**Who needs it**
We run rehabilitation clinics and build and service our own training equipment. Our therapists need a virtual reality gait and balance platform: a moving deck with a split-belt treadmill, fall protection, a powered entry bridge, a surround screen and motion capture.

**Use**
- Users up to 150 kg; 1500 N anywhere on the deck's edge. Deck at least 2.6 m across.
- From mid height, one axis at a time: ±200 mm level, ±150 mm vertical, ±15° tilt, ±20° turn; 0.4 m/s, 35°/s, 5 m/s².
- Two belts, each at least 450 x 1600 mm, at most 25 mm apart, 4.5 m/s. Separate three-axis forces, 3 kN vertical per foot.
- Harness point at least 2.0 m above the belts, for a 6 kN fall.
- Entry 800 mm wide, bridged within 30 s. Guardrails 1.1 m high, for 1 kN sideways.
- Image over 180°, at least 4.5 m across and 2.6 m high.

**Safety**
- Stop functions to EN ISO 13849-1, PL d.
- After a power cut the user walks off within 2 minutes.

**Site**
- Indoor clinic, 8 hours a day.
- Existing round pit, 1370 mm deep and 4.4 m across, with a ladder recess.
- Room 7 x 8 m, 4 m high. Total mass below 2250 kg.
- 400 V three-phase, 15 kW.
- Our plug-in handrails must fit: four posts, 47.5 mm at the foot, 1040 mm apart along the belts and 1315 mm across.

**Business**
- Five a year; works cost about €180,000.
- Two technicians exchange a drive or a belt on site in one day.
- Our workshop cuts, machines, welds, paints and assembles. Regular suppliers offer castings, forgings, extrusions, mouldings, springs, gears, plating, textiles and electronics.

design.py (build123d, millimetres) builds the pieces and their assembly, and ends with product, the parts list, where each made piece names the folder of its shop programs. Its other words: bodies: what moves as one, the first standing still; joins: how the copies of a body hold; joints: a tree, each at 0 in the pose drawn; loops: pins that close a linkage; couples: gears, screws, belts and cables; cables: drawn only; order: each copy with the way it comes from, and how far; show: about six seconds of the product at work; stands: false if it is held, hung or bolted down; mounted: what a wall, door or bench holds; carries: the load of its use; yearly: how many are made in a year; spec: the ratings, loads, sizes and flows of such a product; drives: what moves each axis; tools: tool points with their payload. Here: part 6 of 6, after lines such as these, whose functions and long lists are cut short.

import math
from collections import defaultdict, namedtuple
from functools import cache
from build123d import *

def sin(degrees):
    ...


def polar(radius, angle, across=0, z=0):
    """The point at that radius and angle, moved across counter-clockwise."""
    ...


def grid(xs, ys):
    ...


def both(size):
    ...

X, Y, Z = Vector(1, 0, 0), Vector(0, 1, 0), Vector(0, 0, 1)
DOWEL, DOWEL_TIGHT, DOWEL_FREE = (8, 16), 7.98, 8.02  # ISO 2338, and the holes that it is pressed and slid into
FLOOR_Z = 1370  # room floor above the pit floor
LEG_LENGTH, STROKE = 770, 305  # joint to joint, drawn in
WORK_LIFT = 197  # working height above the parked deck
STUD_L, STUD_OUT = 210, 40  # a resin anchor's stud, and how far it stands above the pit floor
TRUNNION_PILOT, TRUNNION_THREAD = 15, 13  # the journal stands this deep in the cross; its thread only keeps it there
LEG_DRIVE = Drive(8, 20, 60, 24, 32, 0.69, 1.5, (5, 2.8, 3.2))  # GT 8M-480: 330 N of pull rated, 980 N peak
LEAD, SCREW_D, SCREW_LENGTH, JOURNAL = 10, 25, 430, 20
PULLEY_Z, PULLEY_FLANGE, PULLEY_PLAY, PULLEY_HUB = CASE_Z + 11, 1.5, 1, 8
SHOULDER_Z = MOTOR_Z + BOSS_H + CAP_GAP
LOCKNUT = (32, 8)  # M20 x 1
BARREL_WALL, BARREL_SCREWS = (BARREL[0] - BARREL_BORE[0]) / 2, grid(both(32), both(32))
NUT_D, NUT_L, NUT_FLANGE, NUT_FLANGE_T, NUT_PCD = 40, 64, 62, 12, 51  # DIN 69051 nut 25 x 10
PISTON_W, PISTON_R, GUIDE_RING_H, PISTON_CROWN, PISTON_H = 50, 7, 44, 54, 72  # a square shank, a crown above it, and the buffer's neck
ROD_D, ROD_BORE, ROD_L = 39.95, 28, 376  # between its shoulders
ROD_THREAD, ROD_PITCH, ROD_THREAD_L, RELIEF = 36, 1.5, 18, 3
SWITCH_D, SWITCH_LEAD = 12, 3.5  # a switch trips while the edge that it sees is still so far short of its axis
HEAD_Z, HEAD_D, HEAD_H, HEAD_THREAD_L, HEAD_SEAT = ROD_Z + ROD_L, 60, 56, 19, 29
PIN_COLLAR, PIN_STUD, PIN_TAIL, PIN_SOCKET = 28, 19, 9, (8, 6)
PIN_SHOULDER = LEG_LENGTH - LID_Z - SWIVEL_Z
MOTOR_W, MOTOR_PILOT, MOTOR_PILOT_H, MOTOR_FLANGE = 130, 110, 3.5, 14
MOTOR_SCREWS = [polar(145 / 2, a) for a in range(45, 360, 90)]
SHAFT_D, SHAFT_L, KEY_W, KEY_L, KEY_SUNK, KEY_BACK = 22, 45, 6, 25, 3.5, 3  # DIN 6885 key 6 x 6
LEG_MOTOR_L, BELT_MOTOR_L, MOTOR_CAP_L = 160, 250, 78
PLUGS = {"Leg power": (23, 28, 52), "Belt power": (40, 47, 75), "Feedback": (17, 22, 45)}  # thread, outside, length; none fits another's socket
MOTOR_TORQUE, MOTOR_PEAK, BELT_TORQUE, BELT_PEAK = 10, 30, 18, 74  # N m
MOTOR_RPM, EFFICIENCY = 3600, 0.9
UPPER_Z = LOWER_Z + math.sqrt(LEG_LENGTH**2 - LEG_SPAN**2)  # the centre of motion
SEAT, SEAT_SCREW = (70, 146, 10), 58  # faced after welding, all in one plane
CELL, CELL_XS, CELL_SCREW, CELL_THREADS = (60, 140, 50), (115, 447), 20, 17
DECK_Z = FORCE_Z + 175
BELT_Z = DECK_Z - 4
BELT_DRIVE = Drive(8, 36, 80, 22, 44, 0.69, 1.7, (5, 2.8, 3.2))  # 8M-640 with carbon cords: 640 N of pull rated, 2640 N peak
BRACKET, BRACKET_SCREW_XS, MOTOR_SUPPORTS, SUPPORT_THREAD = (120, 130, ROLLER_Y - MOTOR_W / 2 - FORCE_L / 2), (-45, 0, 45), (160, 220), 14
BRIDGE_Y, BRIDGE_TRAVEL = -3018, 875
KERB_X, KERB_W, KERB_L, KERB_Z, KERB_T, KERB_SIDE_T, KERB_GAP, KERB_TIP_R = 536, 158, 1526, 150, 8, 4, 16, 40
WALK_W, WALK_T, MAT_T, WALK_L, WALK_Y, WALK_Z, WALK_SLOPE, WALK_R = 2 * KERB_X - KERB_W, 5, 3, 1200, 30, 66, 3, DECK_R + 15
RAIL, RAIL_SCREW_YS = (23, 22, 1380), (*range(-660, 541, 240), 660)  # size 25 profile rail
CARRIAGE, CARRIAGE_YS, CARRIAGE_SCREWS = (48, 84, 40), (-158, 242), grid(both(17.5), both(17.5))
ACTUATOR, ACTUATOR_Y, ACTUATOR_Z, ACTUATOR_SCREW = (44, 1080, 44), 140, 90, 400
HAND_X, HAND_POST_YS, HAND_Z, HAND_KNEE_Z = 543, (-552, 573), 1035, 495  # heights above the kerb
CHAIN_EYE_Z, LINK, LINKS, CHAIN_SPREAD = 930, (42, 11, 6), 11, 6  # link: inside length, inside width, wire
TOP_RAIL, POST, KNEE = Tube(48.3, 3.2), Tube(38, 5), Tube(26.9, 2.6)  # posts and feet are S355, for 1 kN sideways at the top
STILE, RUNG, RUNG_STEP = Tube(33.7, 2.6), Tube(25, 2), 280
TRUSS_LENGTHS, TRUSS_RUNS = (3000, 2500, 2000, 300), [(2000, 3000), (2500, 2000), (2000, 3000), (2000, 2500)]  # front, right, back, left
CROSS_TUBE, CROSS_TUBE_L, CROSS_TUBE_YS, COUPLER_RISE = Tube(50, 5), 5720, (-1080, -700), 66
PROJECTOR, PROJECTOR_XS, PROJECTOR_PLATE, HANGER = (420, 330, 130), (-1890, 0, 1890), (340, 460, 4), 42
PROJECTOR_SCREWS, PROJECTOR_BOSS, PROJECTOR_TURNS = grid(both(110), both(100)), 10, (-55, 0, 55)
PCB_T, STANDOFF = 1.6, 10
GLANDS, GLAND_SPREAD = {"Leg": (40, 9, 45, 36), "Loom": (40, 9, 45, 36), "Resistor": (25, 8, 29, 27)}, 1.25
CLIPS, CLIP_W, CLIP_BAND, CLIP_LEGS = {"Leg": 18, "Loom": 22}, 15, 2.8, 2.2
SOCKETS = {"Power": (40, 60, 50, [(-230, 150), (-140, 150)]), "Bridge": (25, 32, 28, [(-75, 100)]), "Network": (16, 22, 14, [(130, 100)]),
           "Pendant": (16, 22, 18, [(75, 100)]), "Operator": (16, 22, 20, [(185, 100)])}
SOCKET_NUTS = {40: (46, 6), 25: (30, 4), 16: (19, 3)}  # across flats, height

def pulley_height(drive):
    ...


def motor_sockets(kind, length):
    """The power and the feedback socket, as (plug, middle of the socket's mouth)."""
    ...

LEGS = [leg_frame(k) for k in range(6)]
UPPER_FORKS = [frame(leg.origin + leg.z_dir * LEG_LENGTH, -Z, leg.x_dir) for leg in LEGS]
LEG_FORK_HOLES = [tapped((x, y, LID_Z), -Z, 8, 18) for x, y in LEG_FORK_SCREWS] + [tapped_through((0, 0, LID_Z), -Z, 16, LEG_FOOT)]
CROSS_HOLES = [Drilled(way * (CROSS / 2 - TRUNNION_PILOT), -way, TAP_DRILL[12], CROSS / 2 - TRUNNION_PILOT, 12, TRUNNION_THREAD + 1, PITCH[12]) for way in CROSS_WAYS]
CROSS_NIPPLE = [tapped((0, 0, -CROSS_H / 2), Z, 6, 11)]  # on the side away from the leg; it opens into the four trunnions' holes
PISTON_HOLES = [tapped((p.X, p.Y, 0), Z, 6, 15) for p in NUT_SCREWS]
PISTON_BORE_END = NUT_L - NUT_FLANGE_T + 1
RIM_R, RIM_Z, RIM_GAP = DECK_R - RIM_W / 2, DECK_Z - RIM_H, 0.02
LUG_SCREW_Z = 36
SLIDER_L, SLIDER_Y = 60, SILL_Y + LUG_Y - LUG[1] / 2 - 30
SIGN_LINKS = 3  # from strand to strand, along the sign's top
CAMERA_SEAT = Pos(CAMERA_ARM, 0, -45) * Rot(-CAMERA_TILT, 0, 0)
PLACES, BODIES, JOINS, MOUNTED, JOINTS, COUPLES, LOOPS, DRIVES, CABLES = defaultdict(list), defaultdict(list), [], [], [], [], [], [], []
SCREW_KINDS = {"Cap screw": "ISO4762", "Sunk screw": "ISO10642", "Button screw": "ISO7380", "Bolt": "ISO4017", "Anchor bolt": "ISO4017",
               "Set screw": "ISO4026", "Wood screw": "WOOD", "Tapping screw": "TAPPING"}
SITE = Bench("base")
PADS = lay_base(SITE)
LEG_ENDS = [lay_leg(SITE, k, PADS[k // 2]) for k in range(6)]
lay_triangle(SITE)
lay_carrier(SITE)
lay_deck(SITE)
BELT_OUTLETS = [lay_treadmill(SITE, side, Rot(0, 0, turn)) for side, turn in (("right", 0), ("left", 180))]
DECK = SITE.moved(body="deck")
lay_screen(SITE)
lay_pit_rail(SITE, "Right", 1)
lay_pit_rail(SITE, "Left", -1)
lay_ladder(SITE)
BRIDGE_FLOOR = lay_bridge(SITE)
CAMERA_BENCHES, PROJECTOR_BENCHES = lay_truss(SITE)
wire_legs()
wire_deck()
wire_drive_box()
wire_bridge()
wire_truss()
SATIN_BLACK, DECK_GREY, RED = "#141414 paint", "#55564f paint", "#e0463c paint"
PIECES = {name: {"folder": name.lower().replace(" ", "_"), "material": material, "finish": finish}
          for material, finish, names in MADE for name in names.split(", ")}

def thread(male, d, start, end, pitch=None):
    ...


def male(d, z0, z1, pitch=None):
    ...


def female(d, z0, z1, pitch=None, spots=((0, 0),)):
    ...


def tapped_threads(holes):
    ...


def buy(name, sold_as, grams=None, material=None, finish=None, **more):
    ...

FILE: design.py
# Where two made pieces screw together
for name, threads in {
    "Cross": tapped_threads(CROSS_HOLES + CROSS_NIPPLE), "Leg fork": tapped_threads(LEG_FORK_HOLES),
    "Trunnion": [male(12, -TRUNNION_PILOT - TRUNNION_THREAD, -TRUNNION_PILOT - RELIEF)],
    "Swivel pin": [male(16, PIN_SHOULDER + PIN_STUD, PIN_SHOULDER + RELIEF), male(JOURNAL, -PIN_TAIL, 0, 1)],
    "Piston": female(ROD_THREAD, PISTON_H, PISTON_BORE_END, ROD_PITCH) + tapped_threads(PISTON_HOLES), "Rod head": female(ROD_THREAD, 0, HEAD_THREAD_L, ROD_PITCH),
    "Rod": [male(ROD_THREAD, -ROD_THREAD_L, -RELIEF, ROD_PITCH), male(ROD_THREAD, ROD_L + ROD_THREAD_L, ROD_L + RELIEF, ROD_PITCH)],
}.items():
    PIECES[name]["threads"] = threads

for name in PLACES:
    kind, _, size = name.rpartition(" ")
    standard = (SCREW_KINDS | {"Washer": "ISO7089", "Nut": "ISO4032", "Thin nut": "ISO4035", "Stop nut": "ISO7040"}).get(kind)
    if standard:
        buy(name, f"{standard} {size}", finish="blackened steel" if kind in ("Button screw", "Anchor bolt") else None)

LEG_MOTOR = f"servomotor 130 flange, 400 V, {MOTOR_TORQUE} N m, {MOTOR_PEAK} N m peak, {MOTOR_RPM} rpm, 8 A, 24 V brake, absolute encoder"
BELT_MOTOR = f"servomotor 130 flange, 400 V, {BELT_TORQUE} N m, {BELT_PEAK} N m peak, 2000 rpm, 9 A, 24 V brake, encoder, two M8 support threads"
BALL_SCREW = f"ball screw and nut {SCREW_D} x {LEAD}, thread {SCREW_LENGTH} long, 29 kN"
GUIDE = f"profile rail and carriage 25, standard, {RAIL[2]} long, 26.5 kN"
SLIDE = f"electric linear actuator 24 V, 8 A, 1500 N, 40 mm/s, stroke {BRIDGE_TRAVEL}, rodless, self-locking, with end switches and a two-channel home switch"
ROPE = "adjustable rope lanyard EN 358, 2 m, with rope adjuster and two carabiners"
CHAIN_SNAP, SMALL_SNAP = "snap hook 70 x 6, zinc steel, 120 kg", "snap hook 50 x 5, zinc steel, 100 kg"
SET_SCREW_Z = [pulley_height(drive) + PULLEY_HUB / 2 for drive in (LEG_DRIVE, BELT_DRIVE)]

buy("Leg motor housing", LEG_MOTOR, 2700, "aluminium", "black paint")
buy("Leg motor rotor", LEG_MOTOR, 3100, "steel")
buy("Leg motor stator", LEG_MOTOR, 4200, "steel", "copper")
buy("Motor bearing outer ring", LEG_MOTOR, 88, "steel")
buy("Motor bearing inner ring", LEG_MOTOR, 42, "steel")
buy("Leg motor brake", LEG_MOTOR, 1700, "steel", "blackened steel")
buy("Leg motor encoder", LEG_MOTOR, 80, "aluminium")
buy("Leg motor cap", LEG_MOTOR, 330, "aluminium", "black paint")
buy("Belt motor case", BELT_MOTOR, 14800, "steel", "black paint")
buy("Belt motor rotor", BELT_MOTOR, 4900, "steel")
for name, rating, grams in (("Leg power", "8 pins, straight, 630 V, 30 A", 110), ("Belt power", "8 pins, straight, 630 V, 70 A", 400),
                            ("Feedback", "12 pins, straight, 60 V, 3 A", 55)):
    buy(f"{name} plug", f"circular cable plug M{PLUGS[name][0]}, {rating}, keyed", grams, "zinc", "nickel", threads=female(PLUGS[name][0], -10, 0, 1))
for name, kind, length in (("Leg motor housing", "Leg", LEG_MOTOR_L), ("Belt motor case", "Belt", BELT_MOTOR_L)):
    PIECES[name]["threads"] = female(8, 0, MOTOR_FLANGE, spots=MOTOR_SCREWS) + [thread(True, PLUGS[plug][0], at, at + Z * 12, 1) for plug, at in motor_sockets(kind, length)]
PIECES["Belt motor case"]["threads"] += [thread(False, 8, (-MOTOR_W / 2, 0, z), (SUPPORT_THREAD - MOTOR_W / 2, 0, z)) for z in MOTOR_SUPPORTS]
buy("Ball screw", BALL_SCREW, 1780, "steel", threads=[male(SCREW_D, SCREW_LENGTH, 0, LEAD), male(JOURNAL, PULLEY_Z - LOCKNUT[1] - 1 - SHOULDER_Z, PULLEY_Z + 1 - SHOULDER_Z, 1)])
buy("Ball nut", BALL_SCREW, 520, "steel", threads=female(SCREW_D, -NUT_FLANGE_T, NUT_L - NUT_FLANGE_T, LEAD))
for part, sold_as, masses in (("Thrust", "angular contact ball bearing 7204 B, 20 x 47 x 14, matched", (77, 33)), ("Roller", "BEARING 6205", (None, None)),
                              ("Swivel", "double row angular contact ball bearing 3204 2RS, 20 x 47 x 20.6", (110, 50))):
    for half, grams in zip(("outer", "inner"), masses):
        buy(f"{part} bearing {half} ring", sold_as, grams, grams and "steel")
buy("Needle bearing", "drawn cup needle bearing HK2020-2RS, 20 x 26 x 20, sealed at both ends", 23, "steel")
buy("Thrust washer", "composite thrust washer 20 x 36 x 1.5", 7.5, "steel", "bronze")
buy("Rod bush", "wrapped composite bush 40 x 44 x 30", 58, "steel", "bronze")
buy("Wiper", "rod wiper 40 x 50 x 7, polyurethane", 6, "rubber", "black rubber")
buy("Circlip", "bore circlip DIN 472 47 x 1.75, groove 49.5 x 1.85", 6.5, "spring steel", "blackened steel", flexible=True)
buy("Locknut", "slotted locknut M20 x 1, self-locking", 28, "steel", threads=female(JOURNAL, 0, LOCKNUT[1], 1))
buy("Key", "parallel key DIN6885 A 6 x 6 x 25, steel C45", 6.7, "steel")
buy("Large washer M8", "thick clamping washer DIN6340 M8, 23 x 4, hardened, zinc steel", 11.3, "steel", "zinc steel")
for name, sold_as, grams, z in (("Leg motor pulley", "GT 8M, 24 teeth, 20 mm belt", 520, SET_SCREW_Z[0]), ("Belt motor pulley", "GT 8M, 22 teeth, 36 mm belt", 660, SET_SCREW_Z[1])):
    buy(name, f"timing pulley {sold_as}, bore 22, keyway", grams, "steel", threads=[thread(False, 5, (0, 21, z), (0, SHAFT_D / 2, z))])
buy("Screw pulley", "timing pulley GT 8M, 32 teeth, 20 mm belt, no flanges, bore 20, keyway", 300, "aluminium")
buy("Roller pulley", "timing pulley GT 8M, 44 teeth, 36 mm belt, hard anodised, bore 36, four bolt holes", 940, "aluminium")
buy("Leg belt", "timing belt GT 8 mm, high torque, 20 wide, endless, 480 long, 60 teeth", 52, "rubber", "black rubber", flexible=True)
buy("Roller belt", "timing belt GT 8 mm, polyurethane with carbon cords, 36 wide, endless, 640 long, 80 teeth", 108, "rubber", "black rubber", flexible=True)
buy("Walking belt", "treadmill belt 500 x 2.5, endless, 4255 long, low-friction back, with a K10 guide strip", 6650, "rubber", "#40413f rubber", flexible=True)
buy("Limit switch", "inductive proximity switch M12 x 1, 24 V, NC, 4 mm on all metals, with locknut", 25, "brass", "nickel", threads=[male(SWITCH_D, 0.5 - BARREL_WALL, 0, 1)])
buy("Load cell", "three-axis load cell, 5 kN vertical, 2.5 kN across, 1000 ohm bridges, 2 mV/V, 10 V", 900, "aluminium",
    threads=female(10, 0, CELL_THREADS, spots=grid([0], both(SEAT_SCREW))) + female(10, CELL[2], CELL[2] - CELL_THREADS, spots=grid([0], both(CELL_SCREW))))
buy("Servo drive", "servo drive 400 V, 12 A, 40 A peak, with DC link terminals, 48 V rescue mode, chopper, brake output and two-channel safe torque off",
    1700, "aluminium", "dark grey plastic")
buy("Braking resistor", "braking resistor in a cage, 47 ohm 1000 W and 47 ohm 400 W, 800 V, each with a thermal switch", 4500, "steel", "zinc steel")
buy("Rescue supply", "rescue supply for lift drives, 48 V, 15 A, with a 2.3 Ah lead battery, 24 V charger, fuse, blocking diode and two-channel contactor",
    5200, "aluminium", "dark grey plastic")
buy("Power supply", "enclosed power supply 24 V 480 W, 20 A, 400 V input", 900, "aluminium")
buy("Battery unit", "DC uninterruptible supply 24 V, 20 A, with a 3.4 Ah lead battery, charger and four fused outputs", 3300, "aluminium", "dark grey plastic")
buy("Contactor", "safety contactor, 6 poles, 400 V, 50 A, 24 V coil, with mirror contact", 750, "plastic", "light grey plastic")
buy("Safety relay", "safety relay 24 V, PL e, three two-channel inputs, monitored or automatic reset, contactor feedback, force-guided instant and delayed contacts 10 A",
    450, "plastic", "yellow plastic")
buy("Bridge driver", "reversing DC motor driver 24 V, 10 A, with ramp and current limit", 220, "plastic", "light grey plastic")
buy("Leg breakers", "six circuit breakers, 3 poles, 400 V, C 10 A, on a rail with busbar", 2300, "plastic", "light grey plastic")
buy("Belt breakers", "two circuit breakers, 3 poles, 400 V, C 16 A, on a rail with busbar", 780, "plastic", "light grey plastic")
buy("Supply breaker", "circuit breaker, 3 poles, 400 V, C 4 A, on a rail", 380, "plastic", "light grey plastic")
buy("Earth bar", "earth bar 12 x 12, six ways for 6 mm2, brass", 140, "brass")
buy("Motion controller", "motion controller 24 V, EtherCAT, 16 analogue inputs", 550, "aluminium", "dark grey plastic")
buy("Fan", "axial fan 120 x 120 x 38, seven blades, 24 V, 7 W, 185 m3/h, with pilot holes for tapping screws", 300, "plastic", "black plastic")
for kind, rating, grams in (("Power", "M40, 5 pins, panel, 630 V, 63 A", 240), ("Bridge", "M23, 8 pins, panel, 160 V, 20 A", 80),
                            ("Network", "M12, D-coded, 4 pins, panel, Ethernet", 28), ("Pendant", "M16, 4 pins, panel, 60 V, 5 A", 32),
                            ("Operator", "M16, 8 pins, panel, 60 V, 5 A", 35)):
    buy(f"{kind} socket", f"circular connector {rating}", grams, "zinc", "nickel", threads=[male(SOCKETS[kind][0], -16, 0, 1.5)])
for (d, (flats, height)), grams in zip(SOCKET_NUTS.items(), (29, 9.8, 2.8)):
    buy(f"Socket nut M{d}", f"thin panel nut M{d}x1.5, hexagon {flats}, {height} thick, brass", grams, "brass", threads=female(d, 0, height, 1.5))
for kind, seal, grams in (("Leg", "four-hole seal 10, 7, 4.5, 4.5", 215), ("Loom", "four-hole seal 12, 7, 7, 6", 215), ("Resistor", "one-hole seal 11", 73)):
    d, length, *_ = GLANDS[kind]
    buy(f"{kind} gland", f"brass cable gland M{d} x 1.5, {seal}, IP68", grams, "brass", "nickel", threads=[male(d, -length, 0, 1.5)])
for (kind, d), grams in zip(CLIPS.items(), (15, 17)):
    buy(f"{kind} clip", f"cable clamp, P-clip {d} mm, band {CLIP_W} wide, rubber-lined steel, M6", grams, "steel", "zinc steel")
buy("Dowel", "ISO2338 {}x{}".format(*DOWEL))
buy("Wide washer M6", "large or penny washer ISO7093 M6, 18 x 1.6, zinc steel", 2.79, "mild steel", "zinc steel")
buy("Grease nipple", "grease nipple M6, DIN 71412 A, straight", 3.1, "zinc steel", "zinc steel", threads=[male(6, -5.5, 0)])
buy("Grommet", "rubber grommet for a 40 mm hole, 40 x 32, 1.5 mm panel", 7, "rubber", "black rubber")
buy("Standoff", "male-female hexagon standoff M3 x 10 + 6, 5.5 across flats, brass", 2.23, "brass",
    threads=[male(3, -0.75, -6), *female(3, STANDOFF, STANDOFF - 6)])
buy("Deck plug", "hole plug for a 50 mm hole, nylon", 10, "PA6", "black plastic", flexible=True)
for name, tube, grams in (("Tube plug", TOP_RAIL, 4), ("Cross tube plug", CROSS_TUBE, 4), ("Ladder plug", STILE, 2.2)):
    buy(name, f"tube end plug or cap, ribbed plug for round tube {tube.d} x {tube.wall}", grams, "HDPE", "black plastic", flexible=True)
buy("Eye bolt M12", "anchor eye bolt M12 x 75, grade 8 alloy steel, EN 795 type A, 12 kN", 230, "steel", "blackened steel", threads=[male(12, -75, 0)])
buy("Eye bolt M8", "eye bolt DIN580 M8, 140 kg, steel C15E, zinc-plated", 50, "steel", "zinc steel", threads=[male(8, -13, 0)])

buy("Anchor stud", f"ROD M20x{STUD_L}")
buy("Carabiner", ROPE, 120, "steel", "blackened steel")
buy("Carabiner gate", ROPE, 30, "steel", "blackened steel")
buy("Chain hook", CHAIN_SNAP, 28, "steel", "zinc steel")
buy("Chain hook gate", CHAIN_SNAP, 8, "steel", "zinc steel")
buy("Small hook", SMALL_SNAP, 13, "steel", "zinc steel")
buy("Small hook gate", SMALL_SNAP, 4, "steel", "zinc steel")
buy("Lanyard", ROPE, 520, "fabric", "black fabric")
buy("Rope tail", ROPE, 75, "fabric", "#3c5fa8 fabric")
for name, colour, links in (("Red", "red", LINKS), ("White", "white", LINKS - 1), ("Sign", "white", SIGN_LINKS)):
    buy(f"{name} chain", f"plastic barrier chain 6 x 42, {links} links", round(3.3 * links), "HDPE", f"{colour} plastic")
for name, grams in (("Ring", 190), ("Post", 32)):
    buy(f"{name} tape", "hook and loop tape, self-adhesive hook side, sew-on loop side, cut to length", grams, "fabric", "black fabric")
for hand in ("Right", "Left"):
    for part, grams in (("entry", 650), ("side", 680), ("tie", 110)):
        buy(f"{hand} {part} sleeve", "foam tube padding with a vinyl cover, cut to length", grams, "foam", "#222222 fabric")
buy("Head pad", "foam tube padding for 48 mm tube, cut to length", 90, "foam", "#808285 fabric")
STOP_UNIT = "control station with emergency stop button (44 mm head, pull release, 2 NC), pause button and cable gland, for four M4 screws"
buy("Stop box", STOP_UNIT, 150, "ABS", "black plastic")
buy("Stop button", STOP_UNIT, 55, "plastic", "red plastic")
buy("Pendant", "hand control, two hold-to-run buttons, 24 V, coiled cord, with holster and tube clip", 230, "ABS", "dark grey plastic")
buy("Guide rail", GUIDE, 4360, "steel")
buy("Carriage", GUIDE, 510, "steel", threads=female(6, CARRIAGE[2], CARRIAGE[2] - 8, spots=CARRIAGE_SCREWS))
buy("Bridge actuator", SLIDE, 4300, "aluminium", threads=[thread(False, 8, (ACTUATOR[0] / 2, y, 0), (ACTUATOR[0] / 2 - 8, y, 0)) for y in both(ACTUATOR_SCREW)])
buy("Actuator slider", SLIDE, 280, "aluminium", threads=[thread(False, 8, *[(0, SLIDER_L / 2 - y, LUG_SCREW_Z - ACTUATOR_Z) for y in (0, 18)])])
for length in TRUSS_LENGTHS:
    buy(f"Truss {length}", f"box truss 290, aluminium, {length} long, with conical couplers", round(2000 + 5.2 * length, -2), "aluminium", SATIN_BLACK)
buy("Truss corner", "box truss 290, three-way corner, with conical couplers", 9500, "aluminium", SATIN_BLACK)
buy("Truss foot", "box truss 290, base plate with conical couplers", 2900, "aluminium", SATIN_BLACK)
buy("Cross coupler", "right-angle tube clamp 50 mm, 500 kg", 300, "aluminium", SATIN_BLACK)
buy("Half coupler", "half coupler tube clamp 50 mm, 100 kg, M8", 130, "aluminium", SATIN_BLACK, threads=female(8, -HANGER, 14 - HANGER))
buy("Camera clamp", "tube clamp 50 mm with a 16 mm stud", 420, "aluminium", SATIN_BLACK)
buy("Camera head", "three-way camera head, 1/4-20", 800, "aluminium", SATIN_BLACK,
    threads=[thread(True, 6.35, *[(CAMERA_SEAT * Pos(0, 0, z)).position for z in (6, 0)], 1.27)])
buy("Camera", "motion capture camera with infrared strobe, 100 Hz, power over Ethernet", 1600, "aluminium", "#8c8e92 paint", threads=female(6.35, 0, 8, 1.27))
buy("Projector", "short-throw projector 1080p, 230 V, 350 W", 7500, "ABS", "white plastic", threads=female(6, 0, -PROJECTOR_BOSS, spots=PROJECTOR_SCREWS))


def deck_pose(x=0, y=0, z=0, pitch=0, roll=0, yaw=0):
    """The six strokes that put the deck there, measured from its working height."""
    move = Pos(x, y, UPPER_Z + WORK_LIFT + z) * Rot(pitch, roll, yaw) * Pos(0, 0, -UPPER_Z)
    return {f"leg {k + 1}": round(((move * fork).position - leg.origin).length - LEG_LENGTH, 1) for k, (leg, fork) in enumerate(zip(LEGS, UPPER_FORKS))}


WALK = [{"pitch": 12}, {"roll": 12}, {"yaw": 18}, {"x": -180, "y": 100}, {"z": -150}]
DOCK = FLOOR_Z + WALK_Z + WALK_L / 2 * sin(WALK_SLOPE) + WALK_T + MAT_T - DECK_Z - WORK_LIFT  # the deck lies level with the walkway's end
SHOW = [{"move": deck_pose(z=DOCK), "seconds": 0.9}, {"move": {"bridge": BRIDGE_TRAVEL}, "seconds": 0.8}, {"move": {"bridge": 0}, "seconds": 0.8}]
SHOW += [{"move": deck_pose(**pose) | {"right belt": 900 * (k + 1), "left belt": -900 * (k + 1)}, "seconds": 0.9} for k, pose in enumerate(WALK)]

product = {
    "name": "Virtual reality gait and balance platform",
    "yearly": 5,
    "pieces": PIECES,
    "bodies": dict(BODIES),
    "joins": JOINS,
    "joints": JOINTS,
    "loops": LOOPS,
    "couples": COUPLES,
    "drives": DRIVES,
    "tools": [{"on": "Wear board-1", "at": SITE.spot(0, 0, BELT_Z), "payload_kg": 150}],
    # 400 V: two three-phase feeds (base, treadmill), each with its main switch and 32 A fuses in the room's cabinet, come in at the
    #   power sockets in 6 mm2 and pass both contactors, in series, to the breakers. Each servo drive (12 A, 40 A peak) has its own
    #   breaker and lead: C 10 A and 1.5 mm2 for a leg, C 16 A and 2.5 mm2 for a belt.
    # DC links: the six leg drives share one, the two belt drives another. Each brakes into its own element of the resistor behind the
    #   box (1000 W and 400 W), whose thermal switch comes back in the same lead.
    # Earth: both feeds to the earth bar, which is screwed to the base plate; from it 6 mm2 to box, lid, supply and, in the loom,
    #   the carrier. Deck frame and arch are bolted to that on bare metal; drives, motors and resistor have an earth core in their leads.
    # 24 V: the power supply (20 A, behind the C 4 A breaker) feeds the three fans (0.9 A), the rescue supply's charger (0.5 A) and the
    #   battery unit, whose fused outputs feed the drives' logic and the eight brakes (11 A), the safety relays with the bridge (9 A,
    #   never with the brakes) and the controller (1 A).
    # Without mains: legs and belts stop on what their DC links hold, and all brakes close and stay closed. On the operator's command
    #   the rescue supply (48 V, 11 A) feeds the legs' DC link; each brake opens only once its motor holds the load, and the controller
    #   levels the deck and lifts it to the dock at 15 mm/s, in 23 s from the parked pose. There the brakes close, and the pendant
    #   runs the bridge out on the battery unit. The two batteries hold enough for five such runs.
    # Leg motors 1 to 6 (8 A, 24 A peak): one drive each; orange lead with an M23 plug (30 A) for phases, earth and the 24 V brake (1 A),
    #   green lead with an M17 plug for the encoder, two black leads from the limit switches to the drive's inputs.
    # Belt motors (9 A, 37 A peak, 24 V brake): the two middle drives; orange lead with an M40 plug (70 A) and green lead, in the loom.
    # Each leg's bundle and each loom flexes only between two clips, and enters the box through a gland.
    # Load cells: four to each amplifier board; each board takes 24 V (0.3 A) from the controller, excites the bridges with 10 V and
    #   sends back eight signals of 2 to 8 V in the loom.
    # Stop: the button on the arch (loom, with its pause button) and the operator's (operator socket) each reach the first safety relay
    #   in two channels. It cuts the bridge driver at once and tells the controller, which brakes legs and belts; 0.5 s later it drops
    #   both channels of safe torque off, both contactors and the rescue supply's, and all brakes close. The reset is at the operator's
    #   desk (operator socket); it acts on release, and only if the contactors' mirror contacts have closed.
    # Bridge actuator (24 V, 8 A): the bridge driver (10 A), fed by the first relay alone, through the bridge socket (20 A) and the energy
    #   chain. The hold-to-run pendant (pendant socket) works only with the deck docked. The home switch has the second safety relay to
    #   itself, which resets by itself and lies only in the two channels of safe torque off: with the bridge out, legs and belts have no
    #   torque and their brakes are closed, and the bridge can still move.
    # Controller: Ethernet at the network socket, field bus from drive to drive. No two sockets of different use take the same plug.
    # From the room's cabinet: the cameras' power over Ethernet, and each projector's mains and video in one lead.
    "cables": CABLES,
    "order": SITE.steps,
    "show": SHOW,
    "carries": [{"on": ["Wear board-1", "Wear board-2"], "newtons": 1500}, {"on": ["Eye bolt M12-3"], "newtons": 6000}],
    "stands": False,
    "mounted": MOUNTED,
    # Mass: an estimate; 1300 kg of platform, and 765 kg of bridge, rails, screen and truss.
    "spec": {"grams": 2065000, "volts": 400, "watts": 15000,
             "loads": [{"on": "Handrail-1", "newtons": 1000, "way": [1, 0, 0], "at": BRIDGE_FLOOR.spot(HAND_X, HAND_POST_YS[1], KERB_Z + HAND_Z)},
                       {"on": "Rim-2", "newtons": 1500, "way": [0, 0, -1], "at": SITE.spot(polar(RIM_R, -78, 0, DECK_Z))}]},
}
